Our molecular biology labs share large floor centrifuges for small tubes, and samples warm up on the way there and back. We want a refrigerated benchtop microcentrifuge for each bench.

1. Spin 24 snap-cap tubes of 1.5 or 2 ml: 10.8 mm diameter under a 13 mm rim, 39 to 40.6 mm long, up to 3 g filled.
2. Give at least 18,000 x g at the tube's tip, and reach full speed within 15 s, as many runs are short.
3. Keep samples at 4 °C at full speed in a 25 °C room.
4. Shut, take no more than 340 mm width, 550 mm depth and 300 mm height.
5. Weigh no more than 25 kg, our limit for one person's lift.
6. Run from 230 V through an IEC C14 inlet and draw no more than 550 W, as benches share circuits.
7. Meet IEC 61010-2-020. The lid stays locked while the rotor turns and when power fails, can then be released by hand, and holds a 400 N pull at its front edge. A burst rotor stays inside.
8. Stop by itself if a user loads the tubes out of balance.
9. Let the lid be worked with one hand, stay where it is left, and shut with less than 30 N.
10. Stand spills and wiping with 70% ethanol. The rotor and its cover come out with one common hand tool at most, for autoclaving at 121 °C for 20 minutes.
11. Collect condensation where a user can empty it without tools.
12. We expect 3,000 a year for five years. Factory cost should stay under €1,500 each, tooling included.

## Design

**What 18,000 x g means for the rotor**

The rotor sets the size of everything else. The tubes need countersinks of 13.5 mm for their rims. Twenty-four of these only clear each other on a mouth circle of at least 13.5 / (2 sin 7.5°) = 51.7 mm radius; I take 55.

A swing-out rotor would reach 51.7 + 40.6 = 92 mm before any bucket wall, and needs 24 pivoted buckets. A one-piece rotor with bores at 45° ends at 86 mm and has no joints under load, so I choose that.

The tube tips run at about 82 mm. At 15,060 rpm (1,577 rad/s) that gives 20,800 x g. A 3 g tube then pushes with at most 0.003 x 0.082 x 1,577² = 612 N.

A thin rim at 86 mm would carry 2,810 x (1,577 x 0.086)² = 52 MPa from its own mass. With tubes, bores and the hub's fit I estimate 76 MPa at the centre bore. Aluminium 7075-T6 yields near 500 MPa, but the peaks at the tube bores, fatigue and repeated autoclaving still have to be worked out, then cycle-tested. The rotor is turned from bar, drilled in an indexing jig and anodised. Once the hub is fitted, both are balanced together to G 2.5, by taking metal off the rotor's lip and foot, and the bared spots are brush-anodised against corrosion. About 2 mm of metal remains outside the bores.

**Where the compressor can stand**

Thermoelectric cooling would avoid a refrigerant circuit. But at this temperature difference such modules move roughly half a watt of heat per watt, where a small compressor moves more than one, and the motor needs most of the 550 W in run-up. I choose a compressor of 120 W.

Beside the chamber it doesn't fit: guard ring 228 + compressor foot 112 + two 3 mm walls = 346 mm, over the 340 allowed. Under the chamber, the compressor's charging stub at 190 mm, 18 mm of shelf and foam, and 110 mm from chamber floor to lid top make 318 mm, over 300. So compressor and condenser stand behind the chamber, which the allowed depth permits.

**Cold, and where the water goes**

The rotor turns in a spun stainless bowl of 93 mm inside radius, 7 mm clear of it. Six turns of 6 mm copper tube are soldered round the bowl inside a moulded foam cup. A capillary throttles the refrigerant; the cost aim rules out an electronic valve.

The lid's liner squeezes the gasket's lip by 1 mm to keep humid air out. A rubber boot closes the gap round the motor. Meltwater runs down an open drain into a tray of about 130 ml, which pulls out at the left.

**Rotor on and off with one key**

A keyed shaft would have to be lined up blind. Instead the hub sits on a 30° cone, 16 mm at its foot, at any angle. Tightened to 4 N m, an M6 nut pulls with about 4 / (0.2 x 0.006) = 3.3 kN. With friction of 0.1 the cone carries 0.1 x 3,300 x 0.006 / sin 15° = 7.7 N m, against the motor's 0.32.

The nut is captive. In its last two turns it pushes against a snap ring and lifts the hub off the cone. The rotor's cover locks in about a quarter turn, by three pins in spiral grooves, with its seal as the spring.

**One tube forgotten**

One gram out of balance at 82 mm pulls with 0.001 x 0.082 x 1,577² = 204 N, turning with the rotor; a missing 3 g tube, with at most 612 N. Motor and rotor therefore float on three rubber mounts, and an accelerometer on the motor plate cuts the drive. The carrier's 81 mm hole round the 76 mm motor stops a swing after 2.5 mm. Rocking on its mounts, the rotor has then moved about 4 of the 7 mm to the bowl.

**A lid that pulls itself shut**

A solenoid bolt would hold the lid but not press it onto the gasket. I use two 3 mm stainless hooks on one cross shaft, turned 68° by a gearmotor. A ramp 2.4 mm high on each hook draws the lid down. Beyond it the beak is an arc about the shaft, so a pull on the lid gives no torque and the lock holds without power.

The 400 N pull at the middle of the front edge puts 400 x 262 / 219 / 2 / sin 65° = 264 N on each hook. Its arm, 6.4 x 3 mm and loaded up to 7.3 mm off its middle, then sees about 108 MPa; 304 yields near 205. Pulled at a corner, one hook could take nearly all, about 216 MPa, so the arm must become thicker or wider before release. Two steel stays lead the pull into the chassis.

The motor's gate supply runs through a lid switch and a lock switch in series. Signals from the turning motor block the opening command. After a power failure, the rotor's own 4 mm key turns the shaft through a plugged hole in the right wall.

Two torsion springs carry the lid's weight, and wave washers in the hinges hold it where it is left.

**Holding 5 kJ**

I estimate 5 kJ in the rotor at full speed. A 3 mm steel ring surrounds it from 134 to 222.5 mm height, while the rotor spans 163.5 to 211. Above it, a 1.5 mm S355 plate is bolted to both lid rails. Only a burst test can prove this. In normal braking the energy goes into a resistor.

**Run-up against the power limit**

At 0.32 N m the motor reaches its rated 300 W after 12 s, and the rest of the 5 kJ takes another 11 s: 23 s in all. A constant-torque ramp in 15 s would peak at 2 x 5,000 / 15 = 670 W, over the limit for the whole machine. At constant power the average is only 5,000 / 15 = 333 W, before air drag. So the control board slows the compressor during run-up, which leaves more of the 550 W to the motor. Before release the 300 W motor must also give way to a stronger one with more torque at low speed, with drive and leads for its higher current; the model has none of these yet. The motor's size, and whether 550 W then suffices, have to be worked out with the drag included. It has to stay 76 mm wide for the carrier's hole, and will add cost and perhaps mass.

**What 15,000 machines pay for**

A €60,000 mould costs €4 a machine over five years, so the housing, panel, plinth, lid shell and liner are moulded in flame-retardant PC-ABS. They get main walls of 3 mm, or 2 mm in the liner, and about 1° of draft or more, with slides for the housing's vents. The steelwork is cut by laser and bent, without press dies, which asks for bends of one thickness and holes clear of them. DC01 serves in general, S355 for the top frame, stays, lid rails and lid plate. Turning suits the hub, rotor nut and hinge pins.

**Bought parts**

The main ones are the brushless motor, compressor, condenser, drier, fan, 24 V 600 W supply, lock gearmotor, switches, sensors, display, encoders, brake resistor and inlet.

**Order of assembly**

1. Fit supply, resistor, stays, roof, mounts, motor plate and compressor to the chassis.
2. Weld the drain and solder the coil to the bowl, set it in its foam on the carrier, and braze capillary and suction line there, upside down on the bench.
3. Fit carrier and condenser, braze the rear joints, charge and sleeve.
4. Fit plinth and feet, lower the motor through the bowl, then add the control board.
5. Add the top frame with its lock, the front panel, rear panel, housing, tray, boot and gasket.
6. Fit the balanced rotor, then hang the lid.

**Check against the brief**

1. Tubes: fit met, 24 bores of 11 mm for 10.8, with 13.5 mm countersinks for 13 mm rims. Whether the shortest tubes, hanging by their rims, stand full speed is to be tested.
2. Force: met at 15,060 rpm, about 20,800 x g against 18,000. Run-up: missed, about 23 s estimated against 15. The motor and its drive have to change, at more cost.
3. 4 °C at full speed: to be tested; the capillary's length is set in the same test.
4. Size: met, 301 mm of 340 over the side screws' heads, 480 mm of 550 deep, 260 mm of 300 high.
5. Mass: 22 kg against 25 with the 300 W motor; to be added up afresh with its successor and drive.
6. Inlet: met, a C14 for 230 V. Power: 490 W estimated with the 300 W motor and the compressor at full power; to be worked out again for the new motor, then measured.
7. IEC 61010-2-020, lock, release by hand, 400 N pull and burst: to be tested, the pull with the stronger hooks. The lock needs an estimated 1.4 N m of the 1.6 available, a thin margin; if friction uses it up, a stronger gearmotor is needed.
8. Imbalance cut-out: to be tested.
9. Lid: 19 N estimated to shut, against 30; force, one-handed use and holding to be tested.
10. Rotor removal: met, with one 4 mm hex key; the cover needs none. Spills, ethanol and autoclaving: to be tested.
11. Condensate: met, by the pull-out tray.
12. Cost: not costed, so the €1,500 stays open until parts, labour, tooling and the new motor are priced. Moulded case parts, die-free steelwork, the capillary and standard bought units serve it.

design.py (build123d, millimetres) builds the pieces and their assembly, and ends with product, the parts list, where each made piece names the folder of its shop programs. Its other words: bodies: what moves as one, the first standing still; joins: how the copies of a body hold; joints: a tree, each at 0 in the pose drawn; stops: copies that meet at the end of a range; couples: gears, screws, belts and cables; followers: pushed along until they touch; springs: their two ends; cables: drawn only; order: each copy with the way it comes from, and how far; show: about six seconds of the product at work; beside: lies by the product; tube: a soft hose that may be pinched shut; pushed: stays until it is moved on; bends: pressed aside as the other moves; in_place: wound, tied or threaded where it sits; yearly: how many are made in a year; spec: the ratings, loads, sizes and flows of such a product. Part 1 of 3:

FILE: design.py
"""Refrigerated benchtop microcentrifuge for 24 tubes of 1.5 or 2 ml. The rotor's axis is z."""
import functools
import math

from build123d import *


def tan(angle):
    return math.tan(math.radians(angle))


def polar(radius, angle):
    return radius * math.cos(math.radians(angle)), radius * math.sin(math.radians(angle))


UP, DOWN = (Align.CENTER, Align.CENTER, Align.MIN), (Align.CENTER, Align.CENTER, Align.MAX)
CUT, FLIP, SIDES = Mode.SUBTRACT, Rot(180, 0, 0), (1, -1)

# Case
WIDTH, FRONT, REAR, HEIGHT = 295, -205, 275, 260
WALL, DRAFT, CORNER, BOW = 3, 1, 20, 820
SOLE, SEAM, DECK = 6, 40, 228  # heights of the plinth's floor, the housing's foot and the deck
BROW, SLOPE = -138, 47  # where the sloping panel meets the deck, and its angle
PANEL_HALF, PANEL_TOP, SEAM_DRAFT, GAP, LAP = 122, -2, 0.8, 0.5, 5
LEDGE_X, LEDGE_Y, LEDGE_SLOPE, LEDGE_END = 140, -45, 3, 98  # the side walls end on a slope that crosses the deck
HUMP = 142  # the rear bay rises to the lid's height from here
VENT_Y, VENT_Z, VENTS, VENT = 195, 135, 10, (3.5, 100)  # side vents
PLINTH_SLOPE, SLOTS, SLOT_PITCH, SLOT_W = 15, 25, 8.1, 4.2
FEET, FOOT_H = [(s * 118, y) for s in SIDES for y in (-160, 225)], 10
TRAY_X, TRAY_W, TRAY_H, TRAY_WALL = (-138, -46), 80, 20, 1.6  # the condensate tray draws out to the left
SEAL_Y, SEAL_Z, SEAL_SIZE = -133, 223.7, (234, 5, 2)  # a foam strip closes the seam above the panel

# Controls, in the sloping panel's plane
PANEL = Plane((0, BROW, DECK), (1, 0, 0), (0, *polar(1, 90 + SLOPE)))
DISPLAY_AT, DISPLAY = (0, -30.5), (125, 19)
KNOBS, KNOB_D, KNOB_H, KNOB_FOOT = [(-38, -64), (38, -64)], 30, 16, 1.2
BLUE_KEYS = [(-94, -24), (-94, -42.5), (0, -53), (0, -71.5), (80.5, -42)]
WHITE_KEYS, OPEN_KEY, START_KEY = [(-75.5, -54), (-75.5, -72)], (97, -23.5), (97, -62)
KEYS = [*BLUE_KEYS, *WHITE_KEYS, OPEN_KEY, START_KEY]
KEY_D, START_D, KEY_SKIRT, KEY_FLANGE, KEY_PLAY, KEY_TRAVEL, FILM = 14, 20, 4.6, 1, 0.8, 0.25, 0.2
BOARD_T, BOARD_TOP, DISPLAY_PLAY, ORING = 1.6, -9.5, 0.7, (7, 1.5)  # behind the panel's face
BOARD_BOSSES = [(-78, -33), (-96, -66), (17, -63), (78, -24), (80, -68)]
LID_SENSOR, LID_SWITCH, PANEL_PLUG = (0, -9), (42, -9), (-55, -74)

# Steel frame
SHEET, FRAME_T, ROOF_T = 2, 2.5, 1
CLINCH, CLEAR, LOOSE = 5.4, 4.5, 5.5  # holes for an M4 clinch nut, an M4 screw, and an M4 screw that lies across several bends
FLOOR, SHELF, TOP = SEAM, 134, DECK - WALL  # upper faces of chassis, carrier and top frame
BACK, BACK_T, LEG_X = 266.5, 1.5, 122
GUARD_R, GUARD_T, GUARD_TOP, FRAME_FRONT = 114, 3, TOP - FRAME_T, -123.5
ROOF_Z, ROOF_Y, ROOF_EAVES, ROOF_LIP = 100, (-189, -64), 76, 8  # a roof keeps spills off the supply
CARRIER_FEET = [(s * 131.5, y) for s in SIDES for y in (-40, 80)]
LEG_SCREWS = [Pos(s * (LEG_X + FRAME_T), y, 116) * Rot(0, s * 90, 0) for s in SIDES for y in (-25, 65)]
BACK_SCREWS = [Pos(x, BACK + BACK_T, 51) * Rot(-90, 0, 0) for x in (-100, -20, 100)]

# Chamber
BOWL_R, BOWL_T, BOWL_FLOOR, BOWL_RIM, BOWL_HOLE = 93, 0.8, 150, 109, 41  # floor and rim
BOWL_TOP, RIM_SEAL = GUARD_TOP - 2, 3  # a squeezed foam ring keeps the cold rim off the frame
GASKET_R, MOUTH_R, SLEEVE_END, LIP_TOP = 109, 90.5, 211, 241
DRAIN_AT, DRAIN_D, DRAIN_WALL, DRAIN_END, PROBE_AT = (-62, 35), 8, 1, 32, (62, 0)
BOWL_HOLES = [(DRAIN_AT, DRAIN_D + 0.1), (PROBE_AT, 6.4)]

# Rotor, with z = 0 at the mouths of its bores
ROTOR_Z, PLACES, MOUTH, BORE_ANGLE = 197, 24, 55, 45
BORE_D, BORE_DEPTH, BORE_LEAD = 11, 35.4, 13.5  # tube 1.5 and 2 hole; in a run the tube's tip bears on its end
RIM_SEAT = (BORE_LEAD - 13) / 2  # its rim of 13 lies this deep in the countersink
HUB_D, WEB_TOP, WEB_BOTTOM, SEAL_SEAT, SEAL_SQUEEZE = 28, -12, -19, 8, 0.9
ROTOR_INSIDE = [(66, 14), (66, SEAL_SEAT), (MOUTH + SEAL_SEAT, SEAL_SEAT), (MOUTH + WEB_TOP, WEB_TOP, 3), (HUB_D / 2, WEB_TOP)]
ROTOR_OUTSIDE = [(68.5, 14, 1), (68.5, -2.5, 4), (86, -20, 4), (86, -27)]
ROTOR_UNDERSIDE = [(79.5, -33.5), (77.5, -33.5), (63, WEB_BOTTOM, 5), (HUB_D / 2, WEB_BOTTOM)]
HUB_FOOT, HUB_TOP, HUB_NECK, HUB_FLANGE, COLLAR_FOOT, HUB_WELL = -33, 13, 24, (34, 3), 3, 16
PRESS, HUB_THREAD, HUB_NUT = 0.025, (25, 1.5), (38, 7)  # a light fit centres the rotor, a KM5 nut clamps it to the flange
CONE_D, CONE_TIP, CONE_L, STUD = 16, 8, 15, 8
STARTS, LEAD, GROOVE_W, POCKET_ANGLE, PIN_Z, HUMP_H, HUMP_ANGLE = 3, 30, 4, 92, 7.8, 0.3, 15  # quarter-turn lock
PILOT_PLAY = 0.04  # of the knob on the hub, and of the rotor lid on the knob
NUT_D, NUT_H, NUT_THREAD, NUT_SOCKET = 15.6, 25, 12, 4
NUT_NECK, NUT_FLANGE, NUT_FLOAT, SNAP_WIRE = 12.4, 4, 6, 1.6  # undone, the nut meets a snap ring and draws the hub off its cone
GRIP_D, GRIP_TOP, FLUTES, SPIGOT_D = 45, 20, 9, 35  # the rotor lid's knob
DISH, DISH_T, DISH_RADIUS = [(SPIGOT_D / 2, 0.5), (26, 0.5), (44, 12), (64.5, 12)], 1.5, 4
BORES = [Rot(0, 0, 90 + k * 360 / PLACES) * Pos(MOUTH, 0, 0) * Rot(0, -BORE_ANGLE, 0) for k in range(PLACES)]

# Drive
MOUNT_H, PLATE_T, PLATE_R, MOTOR_D, MOTOR_H, NECK_D, NECK_TOP = 20, 3, 64, 76, 75, 44, 160
PLATE_TOP = FLOOR + MOUNT_H + PLATE_T
MOUNTS = [polar(52, 90 + k * 120) for k in range(3)]
MOTOR_HOLES, ACCESS_D = [polar(25, 45 + k * 90) for k in range(4)], 11  # unscrewed from below, the motor lifts out through the bowl
SHAKE_AT = (0, -52)

# Lid, drawn shut
LID_DRAFT = 1.5
OPEN, FULL_OPEN = 46, 90 + LID_DRAFT
HINGE_Y, HINGE_Z = 110, 237
LID_HALF, LID_FRONT, LID_CORNER, LID_BOW = 145, -152, 33, 1800
LID_REAR = HINGE_Y + (HINGE_Z - DECK) * (1 + tan(LID_DRAFT)) - 0.05  # wide open, the rear wall lies flat on the deck
SKIRT = [(LID_FRONT - 5, 230), (108, 237.5), (LID_REAR - 4, 247.5), (LID_REAR + 5, 247.5)]  # its lower edge
LINER_T, LINER_Z, LINER_HALF, LINER_FRONT, LINER_REAR = 2, 240, 107, -131, 101
PAD_R, PAD_Z, DIMPLE_R, WINDOW_D, WINDOW_FOOT, LID_FOAM, LID_RING = 86, 235, 12, 8, 239, 6, 95
RAIL_Z, RAIL_IN, RAIL_OUT, RAIL_FRONT, RAIL_REAR, RAIL_FLANGE = 245, 109, 134, -131, 114.5, 9
RAIL_SCREWS, RAIL_WINDOW = [(121, -60), (121, 90)], (-127, 120, -97)
ARMOUR_Z, ARMOUR_T, SHELL_SCREWS = RAIL_Z + SHEET + LINER_T, 1.5, [(95, -85), (78, 88)]  # a steel plate from rail to rail
LUG_X, PIN_D, PIN_HOLE, ARBOR_D, ARBOR_L, WASHER_T, WAVE_GAP = 104.9, 6, 6.2, 11.5, 28, 1.6, 0.7
PIN_GRIP = FRAME_T + WASHER_T + SHEET + 2 * WAVE_GAP  # a wave washer at each end shares the sheets' scatter
SPRING_WIRE, SPRING_R, SPRING_TURNS, SPRING_X, SPRING_L, SPRING_FREE = 2.3, 7.5, 9, (77, 103), 36, 48
SPRING_RIBS, SPRING_RIB = [(s * (SPRING_X[1] - 4.5), HINGE_Y - SPRING_L + 3) for s in SIDES], (12, 2.2)
MAGNETS, MAGNET_Z, MAGNET = [(LID_SENSOR[0], -140), (LID_SWITCH[0] + 8, -140)], 235, (10, 5)  # work the lid's sensor and switch

# Lock: in its plane x runs rearward, y up and z along the shaft
LOCK = Plane((0, -122, 209), (0, 1, 0), (1, 0, 0))
LOCK_TURN, CATCH_R, CATCH_ANGLE, CATCH_D, CATCH_HOLE, STOP_D, STOP_HOLE = 68, 31, 65, 6, 4.6, 5, 4.93
SHAFT_D, SEAT_D, SHAFT_FLAT, SHOULDER, BUSH_D = 12, 10, 4, 112.3, 14
CHEEK_X, HOOK_T, HOOK_HUB, HOOK_R, LOBE = 111, 3, 11, 40, 12.4
HOOK_LAND, HOOK_RAMP, HOOK_DRAW = 9, 20, 2.4  # degrees of the beak that hold the lid, degrees that draw it down, and how far
SLOT_X, HOOK_SLOT, SLOT_Y = SHOULDER + HOOK_T / 2, 5.2, (-121, -77)
MODULE, WHEEL_TEETH, PINION_TEETH, GEAR_W, GEAR_X, GEAR_ANGLE, WHEEL_RIM = 1, 28, 12, 8, 118, 255, 1.5
PINION_BORE, BACKLASH = (6.05, 2.53), 0.2  # slides on the gearmotor's 6 mm D shaft, and turns by its flat
WHEEL_HUB, WHEEL_FACE = GEAR_X - SHOULDER - HOOK_T, GEAR_X + GEAR_W + WHEEL_RIM
SHAFT_ENDS = HOOK_T - 0.2, WHEEL_FACE - SHOULDER - 0.2  # short, so that the screws clamp the hooks to the shoulders
GEARMOTOR = LOCK.location * Rot(0, 0, GEAR_ANGLE + 90) * Pos(0, -MODULE * (WHEEL_TEETH + PINION_TEETH) / 2, FRAME_T - CHEEK_X) * Rot(0, 180, 0)
GEARMOTOR_HOLES = [(polar(15.5, a)[0], polar(15.5, a)[1] - 7) for a in (30, 150, 210, 330)]
SWITCH_FREE, SWITCH_PUSH, SWITCH_HOLES = 8.9, 0.85, [(-4.75, 0), (4.75, 0)]  # they switch at 0.5 and bottom at 1
OPEN_SWITCH = LOCK.location * Pos(26.5, SWITCH_PUSH - SWITCH_FREE - HOOK_HUB, -CHEEK_X) * Rot(0, 180, 0)
SHUT_SWITCH = LOCK.location * Pos(2.5, SWITCH_PUSH - SWITCH_FREE - LOBE, CHEEK_X)
SWITCHES = OPEN_SWITCH, SHUT_SWITCH
SWITCH_SCREWS = [at * Pos(*p) for at in SWITCHES for p in SWITCH_HOLES]
BUSHES = [LOCK.location * Pos(0, 0, s * CHEEK_X) * Rot(0, 90 - s * 90, 0) for s in SIDES]
HOOK_STOP = LOCK.location * Pos(24, -HOOK_HUB - STOP_D / 2, CHEEK_X - FRAME_T)
CATCH = (LOCK.origin.Y + polar(CATCH_R, CATCH_ANGLE)[0], LOCK.origin.Z + polar(CATCH_R, CATCH_ANGLE)[1])
STAY_Y, STAY_W, STAY_TOP, STAY_FOOT, STAY_CLIP, STAY_CRANK, STAY_ROOF = -126, 20, 115, 18, 98, 4, 49  # two stays tie the lock down to the chassis
STAYS = [Pos(s * CHEEK_X, STAY_Y, FLOOR) * Rot(0, 0, 90 - s * 90) for s in SIDES]
STAY_FEET = [(s * (CHEEK_X + STAY_FOOT), STAY_Y) for s in SIDES]
STAY_SCREWS = [at * Pos(FRAME_T, 0, STAY_TOP) * Rot(0, 90, 0) for at in STAYS]
ROOF_SCREWS = [at * Pos(STAY_CRANK + FRAME_T, 0, STAY_ROOF) * Rot(0, 90, 0) for at in STAYS]
EAR_T, PANEL_SCREWS = 2, [at * Pos(-20 * s, -7) for s, at in zip(SIDES, BUSHES)]  # the panel's ears are screwed to the cheeks from outside

# Cooling circuit
COMPRESSOR_AT, CONDENSER_AT, FAN_Z, FAN_PITCH = (-76, 197), (54, 216), 120, 105
COMPRESSOR_FEET = [(COMPRESSOR_AT[0] + s * 48, COMPRESSOR_AT[1] + t * 54) for s in SIDES for t in SIDES]
CONDENSER_FEET = [(CONDENSER_AT[0] + s * 35, CONDENSER_AT[1] - 32) for s in SIDES]
FAN = Pos(CONDENSER_AT[0], BACK, FAN_Z) * Rot(90, 0, 0)
FAN_HOLES = [(s * FAN_PITCH / 2, t * FAN_PITCH / 2) for s in SIDES for t in SIDES]
LINE_D, CAPILLARY_D, SOCKET, PLAY = 6, 2, 7, 0.06
SUCTION_PORT, HOT_PORT, CONDENSER_IN, DRIER_AT, DRIER_D, DRIER_L = (-50, 162, 182), (-45, 225, 182), (10, 216, 210), (58, 160, 74), 19, 76
COIL_R = BOWL_R + BOWL_T + LINE_D / 2 + 0.03
COIL_IN, COIL_OUT, JOINT_Z, SLEEVE_D = (24, COIL_R), (-36, COIL_R), 74, 18
WIND = Pos(DRIER_AT) * Pos(0, -(DRIER_D + CAPILLARY_D) / 2 - 0.05, 16)  # from here the capillary is wound round the drier
# A route: corners, then a coil (axis, degrees, rise, arcs), then further corners
EVAPORATOR = dict(d=LINE_D, wall=0.8, radius=12, lead=[(*COIL_IN, JOINT_Z + 1), (*COIL_IN, 165), (0, COIL_R, 165)],
                  coil=(Axis.Z, 6 * 360, 48, 48), tail=[(*COIL_OUT, 213), (*COIL_OUT, JOINT_Z + 1)])
CAPILLARY = dict(d=CAPILLARY_D, wall=0.7, radius=8,
                 lead=[(*DRIER_AT[:2], DRIER_AT[2] + SOCKET), (*DRIER_AT[:2], 60), *[tuple((WIND * Pos(x, 0, z)).position) for x, z in ((-22, -30), (-22, 0), (0, 0))]],
                 coil=(Axis(DRIER_AT, (0, 0, 1)), 11 * 360, 44, 44), tail=[*[tuple((WIND * Pos(22, 0, z)).position) for z in (44, -40)], (*COIL_IN, 50), (*COIL_IN, JOINT_Z - 1)])
SUCTION = dict(d=LINE_D, wall=0.8, radius=12, lead=[(*COIL_OUT, JOINT_Z - 1), (*COIL_OUT, 51), (-6, 135, 51), (-6, 135, 212),
                                                    (*SUCTION_PORT[:2], 212), (*SUCTION_PORT[:2], SUCTION_PORT[2] - SOCKET)])
HOT_LOOP = [HOT_PORT[:2], (115, 240), (115, 172), (CONDENSER_IN[0], 172), CONDENSER_IN[:2]]  # takes up the compressor's rocking
HOT_GAS = dict(d=LINE_D, wall=0.8, radius=12, lead=[(*HOT_PORT[:2], HOT_PORT[2] - SOCKET), *[(*p, 242) for p in HOT_LOOP], (*CONDENSER_IN[:2], CONDENSER_IN[2] - SOCKET)])

# Electrics
SUPPLY = Pos(0, -129.5, FLOOR)
SUPPLY_HOLES = [(s * 75, t * 25) for s in SIDES for t in SIDES]
SUPPLY_TERMINALS = [(104, -54.25 + k * 9.5) for k in range(9)]  # live, neutral, earth, three of 0 V, three of 24 V
INLET = Plane((-80, BACK + BACK_T, 200), (-1, 0, 0), (0, 1, 0)).location
EARTHS = Pos(100, -36, FLOOR), Plane((-45, BACK, 205), (1, 0, 0), (0, -1, 0)).location, Pos(*polar(52, 30), PLATE_TOP)  # chassis, rear panel, motor plate
BRAKE_AT = (-93, -10)
BRAKE_FEET = [(BRAKE_AT[0] + s * 18.5, BRAKE_AT[1] + t * 17.5) for s in SIDES for t in SIDES]
CLIPS = [*[Plane((-LEG_X, y, 80), (0, 0, -1), (-1, 0, 0)).location for y in (60, -20)], Plane((85, 88, SHELF - SHEET), (-1, 0, 0), (0, 0, -1)).location,
         *[Plane((s * (CHEEK_X + FRAME_T), STAY_Y, FLOOR + STAY_CLIP), (0, -1, 0), (s, 0, 0)).location for s in SIDES]]  # three on the carrier, one on each stay
CLIP_EYE, GROMMET_D, STANDOFF = (-11, 4.2), 12, 8
LEAD_Z = ROOF_Z + ROOF_LIP + 6  # leads cross the roof's lip clear of its edge
CONTROL_X, CONTROL_Z, CONTROL_SIZE, UPSTAND = 30, 164, (144, 68), -119  # the board faces the front, on an upstand of the carrier
CONTROL = Plane((CONTROL_X, UPSTAND - STANDOFF, CONTROL_Z), (1, 0, 0), (0, -1, 0)).location
CONTROL_HOLES = [(x, y) for x in (-66, 8, 66) for y in (28, -17)]
PLUGS = dict(supply=(53, -27.5), motor=(-31, -27.5), brake=(23, -27.5), cooling=(38, -27.5), lock=(-56, 29.5), panel=(-43, 29.5), hall=(-26.5, 29.5), shake=(-13, 29.5),
             chamber=(-2.5, 29.5), condenser=(19, 29.5), compressor=(29, 29.5), fan=(39, 29.5), limits=(52, 29.5))


def on_wall(side, y, z):
    """A place on the housing's leaning side, with z pointing out."""
    return Plane((side * (WIDTH / 2 - (z - SEAM) * tan(DRAFT)), y, z), (0, 1, 0), (side, 0, tan(DRAFT))).location


HOUSING_SCREWS = [on_wall(s, y, 52) for s in SIDES for y in (-110, 170)]
RELEASE = on_wall(1, LOCK.origin.Y, LOCK.origin.Z)  # the key reaches the lock shaft here


# ---------------------------------------------------------------- Shapes that several pieces share

def outline(*corners):
    """A face through corners (x, y) or (x, y, radius)."""
    area = sum(a[0] * b[1] - a[1] * b[0] for a, b in zip(corners, corners[1:] + corners[:1]))
    with BuildSketch() as face:
        Polygon(*[c[:2] for c in corners[::1 if area > 0 else -1]], align=None)
        for corner in corners:
            if len(corner) == 3:
                fillet(face.vertices().sort_by_distance(corner[:2])[0], corner[2])
    return face.sketch


def box(x0, y0, x1, y1):
    return outline((x0, y0), (x1, y0), (x1, y1), (x0, y1))


def bent(line, t, radius=None, side=1):
    """The section of a bent sheet, which lies to the left of the line; the inside radius is t unless given."""
    points, inner = [Vector(p) for p in line], radius or t
    normals = [(b - a).normalized().rotate(Axis.Z, 90) for a, b in zip(points, points[1:])]
    near, far = [], []
    for p, n, m in zip(points, [normals[0], *normals], [*normals, normals[-1]]):
        q, turn = p + (n + m) * (t / (1 + n.dot(m))), n.cross(m).Z
        radii = [(), ()] if abs(turn) < 1e-6 else [(inner + t,), (inner,)][::1 if turn > 0 else -1]
        near.append((p.X, p.Y, *radii[0]))
        far.append((q.X, q.Y, *radii[1]))
    return outline(*[(side * c[0], *c[1:]) for c in near + far[::-1]])


def spun(section):
    """A section (radius, height) turned about z."""
    with BuildPart() as piece:
        with BuildSketch(Plane.XZ):
            add(section)
        revolve()
    return piece.part


def turned(*corners):
    return spun(outline(*corners))


def ring(outer, inner, z0, z1):
    return turned((inner / 2, z0), (outer / 2, z0), (outer / 2, z1), (inner / 2, z1))


def flatted(d, flat):
    """A round with a flat, this far from its middle toward +y."""
    with BuildSketch() as face:
        Circle(d / 2)
        add(box(-d, flat, d, d), mode=CUT)
    return face.sketch


def bowed(half, front, rear, bow):
    """A plan with a bowed front."""
    corner = front + bow - math.sqrt(bow ** 2 - half ** 2)
    with BuildSketch() as plan:
        with BuildLine():
            Polyline((half, corner), (half, rear), (-half, rear), (-half, corner))
            ThreePointArc((-half, corner), (0, front), (half, corner))
        make_face()
    return plan.sketch


def rib(root, tip, *corners):
    """A moulded rib through corners (y, z), which thins from the height of its root to that of its tip."""
    with BuildPart() as piece:
        with BuildSketch(Plane.YZ):
            add(outline(*corners))
        extrude(amount=2, both=True)
        with BuildSketch(Plane.XZ):
            add(outline((-1.1, root), (1.1, root), (0.8, tip), (-0.8, tip)))
        extrude(amount=WIDTH, both=True, mode=Mode.INTERSECT)
    return piece.part


def coil_points(start, axis, degrees, rise, arcs):
    centre = axis.position
    return [centre + (Vector(start) - centre).rotate(Axis((0, 0, 0), axis.direction), degrees * k / arcs) + axis.direction * (rise * k / arcs) for k in range(arcs + 1)]


def routed(d, wall, radius, lead, coil=None, tail=()):
    """Tube or wire along a route."""
    with BuildPart() as piece:
        with BuildLine():
            FilletPolyline(*lead, radius=radius) if len(lead) > 2 else Line(*lead)
            if coil:
                points, heading = coil_points(lead[-1], *coil), Vector(lead[-1]) - Vector(lead[-2])
                for a, b in zip(points, points[1:]):
                    heading = TangentArc(a, b, tangent=heading) % 1
                FilletPolyline(points[-1], *tail, radius=radius) if len(tail) > 1 else Line(points[-1], *tail)
        with BuildSketch(Plane(lead[0], z_dir=Vector(lead[1]) - Vector(lead[0]))):
            Circle(d / 2)
            if wall:
                Circle(d / 2 - wall, mode=CUT)
        sweep()
    return piece.part


# ---------------------------------------------------------------- Case

def case_plan(inset):
    return bowed(WIDTH / 2 - inset, FRONT + inset, REAR - inset, BOW - inset)


@functools.cache
def hull(inset=0, foot=SEAM):
    """The case's outer form above the plinth; with an inset, the room inside it."""
    with BuildPart() as form:
        with BuildSketch(Plane.XY.offset(foot)):
            add(case_plan(inset + (foot - SEAM) * tan(DRAFT)))
        extrude(amount=HEIGHT - inset - foot, taper=DRAFT)
        split(bisect_by=PANEL.offset(-inset), keep=Keep.BOTTOM)
        fillet([e for e in form.edges() if abs(e.center().X) > LEDGE_X - inset and e.bounding_box().size.Z > 50], CORNER - inset)
        slope = form.faces().filter_by(PANEL)[0]
        fillet(slope.edges().sort_by(Axis.Z)[:-1], 1 if inset else 2.5)
        deck, hump = DECK - inset, HUMP + inset
        ridge = [] if inset else [(LEDGE_Y, DECK), (LEDGE_END, DECK + (LEDGE_END - LEDGE_Y) * tan(LEDGE_SLOPE)), (LEDGE_END + 5, DECK)]
        with BuildSketch(Plane.YZ):  # the lid's bay
            add(outline((FRONT, deck), *ridge, (hump, deck), (hump + 3, HEIGHT + 10), (FRONT, HEIGHT + 10)))
        extrude(amount=WIDTH, both=True, mode=CUT)
        fillet(form.edges().group_by(Axis.Z)[-1], 8 - inset)
        with BuildSketch(Plane.XZ.offset(-HUMP + 10)):  # the deck between the ridges
            add(outline((-LEDGE_X, DECK), (LEDGE_X, DECK), (LEDGE_X + 1, HEIGHT), (-LEDGE_X - 1, HEIGHT)))
        extrude(amount=200, mode=CUT)
        with BuildSketch(Plane((0, LEDGE_Y, deck), (1, 0, 0), (0, -1, -tan(LEDGE_SLOPE)))):  # ledges beside its front
            for s in SIDES:
                add(outline((s * (LEDGE_X - inset), 0), (s * WIDTH, 0), (s * WIDTH, 20), (s * (LEDGE_X - inset - 1), 20)))
        extrude(amount=120, mode=CUT)
    return form.part


def panel_bay(gap):
    """The room that the front panel takes out of the case."""
    half = [PANEL_HALF + gap - (z - SEAM) * tan(SEAM_DRAFT) for z in (0, HEIGHT)]
    with BuildPart() as bay:
        with BuildSketch(Plane.XZ.offset(-BROW - 8)):
            add(outline((-half[0], 0), (half[0], 0), (half[1], HEIGHT), (-half[1], HEIGHT)))
        extrude(amount=100)
        split(bisect_by=Plane(PANEL.from_local_coords((0, PANEL_TOP + gap, 0)), z_dir=PANEL.y_dir), keep=Keep.BOTTOM)
    return bay.part


def rear_bay():
    """The housing's opening for the rear panel."""
    with BuildPart() as bay:
        with BuildSketch(Plane.XZ.offset(-BACK + 5)):
            add(outline((-118, 0), (118, 0), (114, 232, 8), (-114, 232, 8)))
        extrude(amount=-30)
    return bay.part


def make_housing():
    with BuildPart() as housing:
        add(hull())
        with BuildSketch(Plane.XY.offset(DECK)):  # a rim round each hook slot keeps spills out
            with Locations(*[(s * SLOT_X, sum(SLOT_Y) / 2) for s in SIDES]):
                RectangleRounded(9.5, SLOT_Y[1] - SLOT_Y[0] + 5, 2)
        extrude(amount=1, taper=10)
        add([hull(WALL), panel_bay(GAP), rear_bay()], mode=CUT)
        with BuildSketch(Plane.XY.offset(DECK)):
            Circle(BOWL_R)
            for s in SIDES:
                add(box(s * (LUG_X - 3), HINGE_Y - 9, s * (LUG_X + FRAME_T + 1), HINGE_Y + 9))  # for the hinge lugs
                with Locations((s * SPRING_X[0], HINGE_Y + SPRING_R)):
                    Circle(2.2)
        extrude(amount=-WALL, mode=CUT)
        with BuildSketch(Plane.XY.offset(TOP)):  # for the hooks
            with Locations(*[(s * SLOT_X, sum(SLOT_Y) / 2) for s in SIDES]):
                Rectangle(HOOK_SLOT, SLOT_Y[1] - SLOT_Y[0])
        extrude(amount=2 * WALL, taper=-1, mode=CUT)
        with BuildSketch(Plane.YZ):
            with Locations((VENT_Y, VENT_Z)), GridLocations(9, 0, VENTS, 1):
                SlotOverall(VENT[1], VENT[0], rotation=90)
        extrude(amount=WIDTH, both=True, mode=CUT)
        with Locations(*[Pos(p.position) * Rot(0, 90, 0) for p in HOUSING_SCREWS]):
            Cylinder(LOOSE / 2, 10, mode=CUT)
        with Locations(Pos(RELEASE.position) * Rot(0, 90, 0)):
            Cylinder(5, 10, mode=CUT)
        with Locations((-80, BACK), (80, BACK)):  # ribs that back the rear panel's top edge
            add(rib(HEIGHT, 232, (-8, HEIGHT - 2), (-7.5, 233), (-2.3, 233), (-0.3, 237), (-0.2, 242), (2.5, 242), (2.5, 254), (-1, HEIGHT - 2)))
    return housing.part


def shaft_holes():
    with BuildSketch() as holes:
        with Locations(*KNOBS):
            Circle(ORING[0] / 2 + 0.2)
    return holes.sketch


def panel_laps():
    """Flanges beside the front panel's upright, which lie behind the housing's wall."""
    with BuildPart() as laps:
        with BuildSketch(Plane.XY.offset(SEAM)):
            add(case_plan(WALL + 0.2) & box(PANEL_HALF - LAP, FRONT, PANEL_HALF + LAP, 0))
            add(case_plan(WALL - 1) & box(PANEL_HALF - LAP, FRONT, PANEL_HALF + 0.15, 0))
            add(case_plan(WALL + 1.5), mode=CUT)
        extrude(amount=115, dir=(-tan(SEAM_DRAFT), tan(DRAFT), 1))
        split(bisect_by=Plane((0, FRONT, 160), z_dir=PANEL.y_dir), keep=Keep.BOTTOM)
        mirror(about=Plane.YZ)
        with BuildSketch(Plane.YZ):  # and a ledge under the deck, which carries the seal
            edge, end = PANEL.from_local_coords((0, PANEL_TOP, -WALL)), SEAL_Y + SEAL_SIZE[1] / 2 + 0.5
            add(outline((edge.Y, edge.Z), (edge.Y + 1.3, SEAL_Z), (end, SEAL_Z), (end + 2.1, SEAL_Z - 2), (edge.Y - 4, SEAL_Z - 2)))
        extrude(amount=SEAL_SIZE[0] / 2, both=True)
    return laps.part


def panel_ear():
    """A fork that slides over its screw."""
    y, z = tuple(PANEL.to_local_coords(PANEL_SCREWS[0].position))[1:]
    with BuildPart() as ear:
        with BuildSketch(Plane.YZ):
            add(outline((y - 6.3, 1 - WALL), (y - 6, z - 3.7), (y - 2.3, z - 3.7), (y - 2.2, z + 2.2, 2), (y + 2.2, z + 2.2, 2), (y + 2.3, z - 3.7), (y + 6, z - 3.7), (y + 6.3, 1 - WALL)))
        extrude(amount=WIDTH)
        with BuildSketch(Plane.XZ):
            add(outline((CHEEK_X - 0.06, 0), (CHEEK_X + EAR_T + 0.16, 0), (CHEEK_X + EAR_T - 0.05, -21), (CHEEK_X + 0.15, -21)))
        extrude(amount=WIDTH, both=True, mode=Mode.INTERSECT)
    return ear.part


def make_front_panel():
    with BuildPart() as panel:
        add(PANEL.to_local_coords(((hull() - hull(WALL)) & panel_bay(0)) + panel_laps()))
        add([panel_ear(), panel_ear().mirror(Plane.YZ)])
        with BuildSketch():
            add(shaft_holes())
            with Locations(DISPLAY_AT):
                RectangleRounded(*DISPLAY, 0.8)
            with Locations(*KEYS[:-1]):
                Circle((KEY_D + KEY_PLAY) / 2)
            with Locations(START_KEY):
                Circle((START_D + KEY_PLAY) / 2)
        extrude(amount=-WALL, mode=CUT)
        with Locations((*DISPLAY_AT, -WALL)):  # leaves the display's glass free
            Box(DISPLAY[0] + 8.5, DISPLAY[1] + 7.5, DISPLAY_PLAY, align=UP, mode=CUT)
        with Locations(*KNOBS):  # for the O-rings round the encoders' bushes
            Cylinder(ORING[0] / 2 + 0.8 * ORING[1], 2, align=DOWN, mode=CUT)
        with Locations(*BOARD_BOSSES):
            add(turned((0, -2), (3.2, -2), (3, BOARD_TOP), (0, BOARD_TOP)))  # for 2.9 tapping screws
            add(turned((0, -2.2), (1.15, -2.2), (1.22, BOARD_TOP), (0, BOARD_TOP)), mode=CUT)
    return panel.part


def make_panel_seal():
    with BuildPart() as seal:
        Box(*SEAL_SIZE, align=UP)
    return seal.part


def make_overlay():  # one clear film, closed over keys and display
    with BuildPart() as overlay:
        with BuildSketch() as film:
            add(bowed(113, -90, -7, 700))
            fillet(film.vertices(), 5)
            add(shaft_holes(), mode=CUT)
        extrude(amount=FILM)
    return overlay.part


def make_key(d=KEY_D):  # a crowned plunger that backs the film and leads a press to its switch
    r, top, roof = d / 2, BOARD_TOP + 7, -1.7
    flange = [(r, -WALL - 0.5), (r + KEY_FLANGE, -WALL - 0.5), (r + KEY_FLANGE, -KEY_SKIRT)]  # keeps it behind the panel
    socket = [(2.9, roof), (2.8, -5), (1.72, -5), (1.72, top), (1.2, top), (1.15, roof), (0, roof)]  # grips the switch's button
    return turned((0, 0), (2, 0), (r - 0.1, -0.3, 0.5), *flange, (r - 1.2, -KEY_SKIRT), (r - 1.3, roof, 0.4), *socket)


def knob_form(inset=0):
    return turned((0, KNOB_FOOT), (KNOB_D / 2 - inset, KNOB_FOOT), (KNOB_D / 2 - inset - 0.2, 5), (12 - inset, KNOB_H - inset, 2.5 - inset * 0.75), (0, KNOB_H - inset))


def make_knob():
    with BuildPart() as knob:
        add(knob_form())
        with PolarLocations(KNOB_D / 2 + 4.4, 12), Locations(Pos(0, 0, 5) * Rot(0, -16.5, 0)):  # shallow finger flutes
            Cylinder(4.5, 13, align=UP, mode=CUT)
        add(knob_form(2), mode=CUT)
        add(turned((0, 5.5), (4.3, 5.5), (4.4, KNOB_H - 1), (0, KNOB_H - 1)))
        with BuildSketch(Plane.XY.offset(12)):  # grips the encoder's 6 mm D shaft
            add(flatted(5.93, 1.47))
        extrude(amount=-8, mode=CUT)
        with Locations((0, -0.7, 12)):
            Cone(2, 1.8, 2, align=UP, mode=CUT)
        with BuildSketch(Plane.YZ):  # a spring ring closes the slit boss
            add(outline((-0.5, 5), (0.5, 5), (0.35, 11), (-0.35, 11)))
        extrude(amount=5, both=True, mode=CUT)
    return knob.part


def plinth_form(inset=0):
    with BuildPart() as form:
        with BuildSketch(Plane.XY.offset(SEAM)) as rim:
            add(case_plan(inset))
            fillet(rim.vertices(), CORNER - inset)
        extrude(amount=SOLE + inset - SEAM, taper=PLINTH_SLOPE)
        fillet(form.edges().group_by(Axis.Z)[0], 7 - inset)
    return form.part


def tray_form(inset=0):
    """Its front leans as the plinth does."""
    (front, rear), foot = TRAY_X, SOLE + WALL
    with BuildPart() as form:
        for z in (inset, TRAY_H):
            lean, draft = z * tan(PLINTH_SLOPE), z * tan(DRAFT)
            with BuildSketch(Plane(((front - lean + rear + draft) / 2, DRAIN_AT[1], foot + z))):
                RectangleRounded(rear + draft - front + lean - 2 * inset, TRAY_W + 2 * (draft - inset), 4 - inset)
        loft()
    return form.part


def make_tray():
    return tray_form() - tray_form(TRAY_WALL)


def tray_bay():
    with BuildPart() as bay:
        with BuildSketch(Plane((TRAY_X[1], DRAIN_AT[1], SOLE + WALL))):
            Rectangle(120, TRAY_W + 0.6, align=(Align.MAX, Align.CENTER))
        extrude(amount=SEAM, taper=-DRAFT)
    return bay.part


def make_plinth():
    reach = (SLOTS // 2 + 0.5) * SLOT_PITCH
    with BuildPart() as plinth:
        add(plinth_form())
        add(plinth_form(WALL), mode=CUT)
        with BuildSketch(Plane.XY.offset(SOLE)):  # air inlets
            add(bowed(reach - 2, FRONT + 10, -165, BOW))
            with Locations((0, 150)), GridLocations(100, 0, 2, 1):
                RectangleRounded(90, 70, 8)
        extrude(amount=7, taper=2, mode=CUT)
        with BuildSketch(Plane.XZ.offset(-FRONT - 25)):  # the arched comb of slots
            with BuildLine():
                Polyline((-reach + 2.5, SOLE + 2), (-reach + 2, 0), (reach - 2, 0), (reach - 2.5, SOLE + 2))
                ThreePointArc((reach - 2.5, SOLE + 2), (0, SOLE + 7), (-reach + 2.5, SOLE + 2))
            make_face()
            for k in range(SLOTS):
                x = (k - SLOTS // 2) * SLOT_PITCH
                top = SOLE + 14 - 8 * (x / reach) ** 2
                add(outline((x - SLOT_W / 2 - 0.6, 5), (x + SLOT_W / 2 + 0.6, 5), (x + SLOT_W / 2, top, 1.7), (x - SLOT_W / 2, top, 1.7)))
        extrude(amount=30, mode=CUT)
        with BuildSketch(Plane.XY.offset(SOLE)):  # the panel's seams run on
            with Locations(*[(s * (PANEL_HALF + GAP / 2), FRONT + 12) for s in SIDES]):
                Rectangle(1.6, 24)
        seams = extrude(amount=SEAM - SOLE + 1, taper=0.6, mode=Mode.PRIVATE)
        add(seams - plinth_form(0.8), mode=CUT)
        with Locations(*FEET):  # posts that carry the chassis
            add(turned((0, SOLE + 1), (13.8, SOLE + 1), (13.6, FOOT_H + WALL), (5.4, FOOT_H + WALL), (5.1, FLOOR - SHEET), (0, FLOOR - SHEET)))
            add(turned((0, SOLE), (11, SOLE), (10.8, FOOT_H), (CLEAR / 2, FOOT_H), (CLEAR / 2 + 0.3, FLOOR), (0, FLOOR)), mode=CUT)
        with BuildSketch(Plane((TRAY_X[1] + 2, DRAIN_AT[1], SOLE + WALL))):  # ribs that guide and stop the tray
            Rectangle(84, TRAY_W + 4.6, align=(Align.MAX, Align.CENTER))
        extrude(amount=6, taper=DRAFT)
        add(tray_bay(), mode=CUT)
        drill([(*p, SOLE) for p in MOTOR_HOLES], ACCESS_D)
        with Locations(*[Pos(0, FRONT + BOW) * Rot(0, 0, 3 * k) * Pos(0, -BOW) for k in range(-2, 3)]):  # ribs behind the panel's foot
            add(rib(24, SEAM + 6, (6, 25), (7.6, 25), (7.2, SEAM + 5), (WALL + 0.5, SEAM + 5), (WALL + 0.2, SEAM), (2, SEAM)))
    return plinth.part


# ---------------------------------------------------------------- Steel frame

def drill(places, d, depth=6):
    """Holes through the sheet at these places of the piece that is being built."""
    with Locations(*places):
        Cylinder(d / 2, 2 * depth, mode=CUT)


FLOOR_NUTS = CARRIER_FEET + COMPRESSOR_FEET + CONDENSER_FEET + STAY_FEET + BRAKE_FEET


def make_chassis():
    under, high = FLOOR - SHEET, 60
    foot, top = (WIDTH / 2 - WALL - (z - SEAM) * tan(DRAFT) for z in (under, high))
    with BuildPart() as chassis:
        with BuildSketch(Plane.XZ.offset(168)):  # floor and side flanges, which lean as the housing does
            add(bent([(-top, high), (-foot, under), (foot, under), (top, high)], SHEET))
        extrude(amount=-415)
        with BuildSketch(Plane.XY.offset(under)):
            add(outline((-120, -188, 8), (-50, -193), (50, -193), (120, -188, 8), (134, -168), (134, 247), (130, BACK - 4), (-130, BACK - 4), (-134, 247), (-134, -168)))
        extrude(amount=SHEET)
        with BuildSketch(Plane.YZ):
            add(bent([(BACK - 10, under), (BACK, under), (BACK, 58)], SHEET))
        extrude(amount=112, both=True)
        with BuildSketch(Plane.XY.offset(under)):  # air for the condenser
            with Locations((CONDENSER_AT[0], 146)), GridLocations(14, 0, 8, 1):
                SlotOverall(48, 9, rotation=90)
            with Locations(*[(s * 121, y) for s in SIDES for y in (-98, -80)]):  # drain what runs off the roof
                SlotOverall(14, 10, rotation=90)
        extrude(amount=SHEET, mode=CUT)
        drill([(*p, FLOOR) for p in FEET + FLOOR_NUTS] + HOUSING_SCREWS + BACK_SCREWS, CLINCH)
        drill([SUPPLY * Pos(*p) for p in SUPPLY_HOLES], CLEAR)
        drill([(*p, FLOOR) for p in MOUNTS], 6.6)
        drill([(*p, FLOOR) for p in MOTOR_HOLES], ACCESS_D)
        drill([(*DRAIN_AT, FLOOR)], DRAIN_D + 4)
        drill(EARTHS[:1], 4)
    return chassis.part


def make_rear_panel():
    with BuildPart() as panel:
        with BuildSketch(Plane.XZ.offset(-BACK)):
            add(outline((-122, 41, 3), (122, 41, 3), (122, 240, 3), (-122, 240, 3)))
            with Locations((INLET.position.X, INLET.position.Z)):  # IEC 60320 C14 inlet with fuse and switch
                RectangleRounded(27.5, 47.5, 1, mode=CUT)
            for row in range(-5, 6):  # the fan's guard
                length = round(math.sqrt(58 ** 2 - (abs(row) * 10 + 3) ** 2)) - 2
                with Locations(*[(FAN.position.X + s * (length / 2 + 2), FAN_Z + row * 10) for s in SIDES]):
                    SlotOverall(length, 7, mode=CUT)
        extrude(amount=-BACK_T)
        drill(BACK_SCREWS, CLEAR)
        drill([FAN * Pos(*p) for p in FAN_HOLES], 5.5)
        drill(EARTHS[1:2], 4)
    return panel.part


def make_carrier():
    leg, fold, (left, right) = LEG_X - SHEET, UPSTAND + SHEET, (CONTROL_X - s * CONTROL_SIZE[0] / 2 for s in SIDES)
    with BuildPart() as carrier:
        with BuildSketch(Plane.XZ.offset(60)):
            add(bent([(-137.5, FLOOR), (-leg, FLOOR), (-leg, SHELF - SHEET), (leg, SHELF - SHEET), (leg, FLOOR), (137.5, FLOOR)], SHEET))
        extrude(amount=-160)
        with BuildSketch(Plane.XY.offset(SHELF - SHEET)):
            add(outline((left, fold), (right, fold), (right, -72), (110, -60), (110, 100), (70, 117, 20), (-70, 117, 20), (-110, 100), (-110, -60), (left, fold + 6)))
        extrude(amount=SHEET)
        with BuildSketch(Plane.YZ.offset(left)):
            add(bent([(UPSTAND - SHEET, CONTROL_Z + CONTROL_SIZE[1] / 2), (UPSTAND - SHEET, SHELF - SHEET), (fold + 5, SHELF - SHEET)], SHEET))
        extrude(amount=right - left)
        drill([(0, 0, SHELF)], MOTOR_D + 5)  # stops the motor's swing before the rotor meets the bowl
        drill([(*p, SHELF) for p in (COIL_IN, COIL_OUT, DRAIN_AT, PROBE_AT)], GROMMET_D)
        drill([(*p, FLOOR) for p in CARRIER_FEET], LOOSE)
        drill(LEG_SCREWS + CLIPS[:3], CLINCH)
        drill([CONTROL * Pos(*p, -STANDOFF) for p in CONTROL_HOLES], 4.2, 3)
    return carrier.part


def make_guard_ring():
    return ring(2 * GUARD_R, 2 * (GUARD_R - GUARD_T), SHELF, GUARD_TOP)


def make_top_frame():
    t, under, front = FRAME_T, GUARD_TOP, FRAME_FRONT
    cheek, lug, leg = CHEEK_X - 2 * t, LUG_X - t, LEG_X - t  # where the bends begin
    half = [(cheek, front), (cheek, -74), (leg, -56), (leg, 92), (lug, 99), (lug, HINGE_Y + 22, 3)]
    with BuildPart() as frame:
        with BuildSketch(Plane.XY.offset(under)):
            add(outline(*half, *[(-c[0], *c[1:]) for c in half[::-1]]))
            Circle(BOWL_R + 6, mode=CUT)
            with Locations(*[(s * SPRING_X[0], HINGE_Y + SPRING_R - 0.4) for s in SIDES]):  # takes the spring's leg
                Circle(SPRING_WIRE / 2 + 0.4, mode=CUT)
        extrude(amount=t)
        for s in SIDES:
            with BuildSketch(Plane.XZ.offset(50)):  # legs
                add(bent([(leg - 5, under), (LEG_X, under), (LEG_X, 108)], t, side=s))
            extrude(amount=-138)
            with BuildSketch(Plane.XZ.offset(8 - HINGE_Y)):  # hinge lugs
                add(bent([(lug - 5, under), (LUG_X + t, under), (LUG_X + t, HINGE_Z)], t, side=s))
            extrude(amount=-16)
            with Locations(Pos(s * (LUG_X + t / 2), HINGE_Y, HINGE_Z) * Rot(0, 90, 0)):
                Cylinder(8, t)
                Cylinder(PIN_HOLE / 2, t, mode=CUT)
            with BuildSketch(Plane.XZ.offset(-front)):  # the lock's cheeks
                add(bent([(cheek - 5, under), (CHEEK_X - t, under), (CHEEK_X - t, under - 10)], t, side=s))
            extrude(amount=front - LOCK.origin.Y - 42)
            with BuildSketch(LOCK.offset(s * (CHEEK_X - t / 2))):
                add(outline((42, 9), (-10, 9, 3), (-27, -3, 5), (-27, -46, 5), (-13, -62, 4), (6, -62, 4), (42, -28, 5)))
            extrude(amount=t / 2, both=True)
        drill(BUSHES, BUSH_D, 3)
        drill(STAY_SCREWS + PANEL_SCREWS, CLINCH)
        drill(LEG_SCREWS, LOOSE)
        drill([GEARMOTOR], 12.5, 3)
        drill([GEARMOTOR * Pos(*p) for p in GEARMOTOR_HOLES], 3.4, 3)
        drill([HOOK_STOP], STOP_HOLE, 3)
        with BuildSketch(*SWITCH_SCREWS):  # the switches are set in these slots
            SlotOverall(4.5, 2.5, rotation=90)
        extrude(amount=-t, mode=CUT)
    return frame.part


def make_stay():
    with BuildPart() as stay:
        with BuildSketch(Plane.XZ):
            add(bent([(0, STAY_TOP + 8), (0, 84), (STAY_CRANK, 64), (STAY_CRANK, 0), (STAY_FOOT + 8, 0)], FRAME_T))  # cranked round the supply
        extrude(amount=STAY_W / 2, both=True)
        drill([(STAY_FOOT, 0)], CLEAR)
        drill([Pos(x, 0, z) * Rot(0, 90, 0) for x, z in ((0, STAY_TOP), (STAY_CRANK, STAY_ROOF))], LOOSE)
        drill([Pos(0, 0, STAY_CLIP) * Rot(0, 90, 0)], CLINCH)
    return stay.part


def make_roof():
    """Its lips lead what comes in by the hook slots to the eaves, beside the supply."""
    (front, rear), half, top = ROOF_Y, CHEEK_X + STAY_CRANK, ROOF_Z + ROOF_T
    with BuildPart() as roof:
        with BuildSketch(Plane.XZ.offset(-front - 4)):
            add(bent([(half, ROOF_EAVES), (half, top), (-half, top), (-half, ROOF_EAVES)], ROOF_T))
        extrude(amount=front - rear + 8)
        with BuildSketch(Plane.YZ):
            add(bent([(front, ROOF_Z + ROOF_LIP), (front, ROOF_Z), (rear, ROOF_Z), (rear, ROOF_Z + ROOF_LIP)], ROOF_T))
        extrude(amount=half - 4, both=True)
        drill(ROOF_SCREWS, CLINCH)
    return roof.part


def make_motor_plate():
    with BuildPart() as plate:
        Cylinder(PLATE_R, PLATE_T, align=DOWN)
        drill(MOUNTS, 6.6)
        drill(MOTOR_HOLES, CLEAR)
        drill([SHAKE_AT], 3)  # tapped M3
        drill([Pos(0, 0, -PLATE_TOP) * EARTHS[2]], 4)
    return plate.part


# ---------------------------------------------------------------- Chamber

BOWL_LINE = [(BOWL_RIM, BOWL_TOP), (BOWL_R, BOWL_TOP), (BOWL_R, BOWL_FLOOR), (0, BOWL_FLOOR)]  # its wetted face
BOWL_RADIUS = 5


def make_bowl():
    with BuildPart() as bowl:
        add(spun(bent(BOWL_LINE, BOWL_T, BOWL_RADIUS)))
        for at, d in [((0, 0), 2 * BOWL_HOLE), *BOWL_HOLES]:
            drill([(*at, BOWL_FLOOR)], d)
    return bowl.part


def make_drain():
    return ring(DRAIN_D, DRAIN_D - 2 * DRAIN_WALL, DRAIN_END, BOWL_FLOOR)


FOAM_OUTSIDE = [(GUARD_R - GUARD_T - 1.6, SHELF), (GUARD_R - GUARD_T, BOWL_TOP - BOWL_T)]


def make_insulation():  # moulded apart and slipped in, not foamed in place
    """Tight on the bowl's rim and floor and round the tubes, so that no room air reaches the coil."""
    seat, rim, r = BOWL_FLOOR - BOWL_T, BOWL_TOP - BOWL_T, LINE_D / 2
    with BuildPart() as foam:
        add(turned((BOWL_HOLE + 5, SHELF), *FOAM_OUTSIDE, (101.4, rim), (100.2, seat, 6), (BOWL_HOLE + 5.4, seat)))
        with BuildSketch(Plane.XY.offset(seat)):  # pockets for the coil's tails
            for x, y in (COIL_IN, COIL_OUT):
                side = x + math.copysign(r + 0.2, x)
                add(outline((side, y - 12), (side, y + r + 0.2, r), (x / 4, y + r + 0.2), (x / 4, y - 12)))
        extrude(amount=rim - seat, taper=-1, mode=CUT)
        for at, radius in ((PROBE_AT, 7.5), (DRAIN_AT, DRAIN_D / 2), (COIL_IN, r), (COIL_OUT, r)):
            with Locations((*at, SHELF)):
                Cone(radius - 0.1, radius + 0.2, seat - SHELF, align=UP, mode=CUT)
    return foam.part


def make_rim_seal():  # closed-cell EPDM
    return ring(2 * BOWL_RIM, 2 * (BOWL_R + 6), 0, RIM_SEAL)


GASKET_HOLLOW = [(94.5, DECK), (94.8, DECK + 4.8, 1.5), (101.5, DECK + 5.4, 3), (106, DECK + 1.5, 1), (106.3, DECK)]


def make_gasket():
    return turned((MOUTH_R, SLEEVE_END), (BOWL_R + 0.4, SLEEVE_END), (BOWL_R + 0.4, BOWL_TOP - 5), (BOWL_R + 2.3, TOP - 4.4), (BOWL_R + 2.3, TOP + 0.3), (BOWL_R, TOP + 0.3),
                  (BOWL_R, DECK), *GASKET_HOLLOW, (GASKET_R, DECK), (GASKET_R - 0.6, DECK + 3, 3), (102, 236, 5), (96.2, 235.5, 0.6), (99.3, LIP_TOP - 0.8), (98, LIP_TOP),
                  (93.3, 234.5, 2), (MOUTH_R, 233, 1.5))


def make_boot():
    neck, root, under = NECK_D / 2 - 1.1, BOWL_HOLE + 0.5, BOWL_FLOOR - BOWL_T  # stretched over the motor's neck, squeezed in the bowl's hole
    return turned((neck, NECK_TOP - 7), (neck + 2.6, NECK_TOP - 7), (neck + 3, NECK_TOP - 1.5, 1), (BOWL_HOLE - 4.5, NECK_TOP - 1.5, 1), (BOWL_HOLE - 2, BOWL_FLOOR + 2), (BOWL_HOLE - 2, under - 2.5),
                  (BOWL_HOLE, under - 2.5), (BOWL_HOLE + 2, under - 0.6), (BOWL_HOLE + 2, under), (root, under), (root, BOWL_FLOOR), (BOWL_HOLE + 4, BOWL_FLOOR),
                  (BOWL_HOLE + 4, BOWL_FLOOR + 1.2), (BOWL_HOLE - 0.2, BOWL_FLOOR + 2), (BOWL_HOLE - 3.4, NECK_TOP, 2), (neck, NECK_TOP))


def make_evaporator():
    return routed(**EVAPORATOR)


def make_capillary():
    return routed(**CAPILLARY)


def make_suction_line():
    return routed(**SUCTION)


def make_hot_gas_line():
    return routed(**HOT_GAS)


# ---------------------------------------------------------------- Rotor

def make_rotor():  # its lip and its foot are the two lands on which it is balanced with its hub, to G 2.5
    r, lead = BORE_D / 2, BORE_LEAD / 2
    with BuildPart() as rotor:
        add(turned(*ROTOR_INSIDE[::-1], *ROTOR_OUTSIDE, *ROTOR_UNDERSIDE))
        with Locations(*BORES):
            add(turned((0, 0.5), (lead + 0.5, 0.5), (r, r - lead), (r, -BORE_DEPTH), (0, -BORE_DEPTH - r / tan(59))), mode=CUT)
    return rotor.part


COLLAR_R, SEAT_R, FLANGE_TOP = (HUB_D - PILOT_PLAY) / 2, (HUB_D + PRESS) / 2, WEB_TOP + HUB_FLANGE[1]
THREAD_R, THREAD_END, RELIEF = HUB_THREAD[0] / 2, WEB_BOTTOM - HUB_NUT[1] - 2, (22.6, WEB_BOTTOM + 2, WEB_BOTTOM - 0.5)
HUB_UPPER = [(COLLAR_R - 0.5, HUB_TOP), (COLLAR_R, HUB_TOP - 0.5), (COLLAR_R, FLANGE_TOP), (HUB_FLANGE[0] / 2, FLANGE_TOP)]
HUB_LOWER = [(11, HUB_FOOT), (11, THREAD_END - 1.5), (THREAD_R, THREAD_END), (THREAD_R, RELIEF[1]), (SEAT_R - 0.3, RELIEF[1]), (SEAT_R, RELIEF[1] + 0.8), (SEAT_R, WEB_TOP), (HUB_FLANGE[0] / 2, WEB_TOP)]

HUB_CONE = [(CONE_D / 2, HUB_FOOT), (CONE_TIP / 2, HUB_FOOT + CONE_L)]
SNAP_Z = WEB_TOP + NUT_FLANGE + NUT_FLOAT + SNAP_WIRE / 2
SNAP_GROOVE = (HUB_WELL + SNAP_WIRE, SNAP_Z + SNAP_WIRE / 2 - 1.85, SNAP_Z + SNAP_WIRE / 2)
GROOVE_ROOT, POCKET_ROOT, LID_PIN = HUB_NECK / 2 + 0.1, 10.5, (3, 10)
POCKET_Z = PIN_Z + (LID_PIN[0] - GROOVE_W) / 2
POCKET = [(4, POCKET_Z - HUMP_H), (HUMP_H / tan(HUMP_ANGLE), POCKET_Z - HUMP_H), (0, POCKET_Z)]  # out of the groove, under the hump and up the ramp; its end stops the lid


def make_hub():
    low = COLLAR_FOOT - GROOVE_W
    with BuildPart() as groove:  # crosses the hub's top at 0 degrees
        with BuildLine():
            Helix(LEAD, HUB_TOP - low + GROOVE_W, GROOVE_ROOT, (0, 0, low))
        with BuildSketch(Plane.XZ):
            add(box(GROOVE_ROOT, low - GROOVE_W / 2, COLLAR_R + 1, low + GROOVE_W / 2))
        sweep(is_frenet=True)
    with BuildPart() as pocket:
        with BuildSketch(Plane.YZ.offset(POCKET_ROOT)):
            for a, b in zip(POCKET, POCKET[1:]):
                SlotCenterPoint((Vector(a) + Vector(b)) / 2, b, GROOVE_W)
        extrude(amount=5)
    with BuildPart() as hub:
        add(turned(*HUB_UPPER, *HUB_LOWER[::-1], *HUB_CONE, (CONE_TIP / 2, WEB_TOP), (HUB_WELL / 2, WEB_TOP), (HUB_WELL / 2, HUB_TOP)))  # M25 x 1.5
        add([ring(HUB_D + 1, HUB_NECK, FLANGE_TOP, COLLAR_FOOT), ring(HUB_D, *RELIEF), ring(SNAP_GROOVE[0], 0, *SNAP_GROOVE[1:])], mode=CUT)
        with PolarLocations(0, STARTS, -360 * (HUB_TOP - low) / LEAD):
            add(groove.part, mode=CUT)
        with PolarLocations(0, STARTS, -POCKET_ANGLE):
            add(pocket.part, mode=CUT)
    return hub.part


NUT_OUTSIDE = [(4.5, NUT_H), (NUT_D / 2, NUT_H - 2, 3), (NUT_D / 2, 0)]
NUT_DRILL, NUT_DEPTH, SOCKET_DEPTH, NUT_WAIST = 5, 15, 6, (NUT_FLANGE, NUT_FLANGE + NUT_FLOAT + 2)


def make_rotor_nut():
    with BuildPart() as nut:
        add(turned((NUT_SOCKET / 2, NUT_H), *NUT_OUTSIDE, (3, 0), (3, NUT_THREAD), (NUT_DRILL / 2, NUT_THREAD), (NUT_DRILL / 2, NUT_DEPTH), (NUT_SOCKET / 2, NUT_DEPTH + 0.3)))  # M6
        add(ring(NUT_D + 1, NUT_NECK, *NUT_WAIST), mode=CUT)
        with BuildSketch(Plane.XY.offset(NUT_H)):
            RegularPolygon(NUT_SOCKET / 2 + 0.05, 6, major_radius=False)
        extrude(amount=-SOCKET_DEPTH, mode=CUT)
    return nut.part


def make_rotor_lid():
    return spun(bent(DISH, DISH_T, DISH_RADIUS))


def make_lid_seal():  # 40 Shore A: its tall bead is the quarter-turn lock's spring
    rim, under = DISH[-1]
    over, tip = under + DISH_T, SEAL_SEAT - SEAL_SQUEEZE
    bead = [(rim - 0.7, under - 1), (rim - 0.5, tip), (rim + 0.1, tip), (rim + 1.3, under - 1)]
    return turned(*bead, (rim + 1.3, over + 1.2, 0.8), (rim - 1.5, over + 1.2), (rim - 1.5, over), (rim, over), (rim, under), (rim - 2.5, under), (rim - 2.5, under - 1))


DISH_FOOT, SLIP_T = DISH[0][1], 0.5
GRIP_SEAT, GRIP_FOOT, GRIP_DEPTH, SPIGOT_R = DISH_FOOT + DISH_T + SLIP_T, -3.5, 16, (SPIGOT_D - PILOT_PLAY) / 2
GRIP_BORE = [(HUB_D / 2 + 0.5, GRIP_FOOT), (HUB_D / 2, GRIP_FOOT + 0.8), (HUB_D / 2, GRIP_DEPTH)]
SPIGOT = [(SPIGOT_R - 0.3, GRIP_FOOT), (SPIGOT_R, GRIP_FOOT + 0.6), (SPIGOT_R, GRIP_SEAT), (GRIP_D / 2, GRIP_SEAT)]
FLUTE_D, FLUTE_AT, LID_PIN_HOLE, KEEPER = 18, GRIP_D / 2 + 7, 2.98, (41, 2 * SPIGOT_R - 0.04, GRIP_FOOT, DISH_FOOT - 0.2)
LID_PINS = [Rot(0, 0, k * 360 / STARTS) * Pos(GRIP_D / 2, 0, PIN_Z) * Rot(0, 90, 0) for k in range(STARTS)]  # pressed flush with the grip
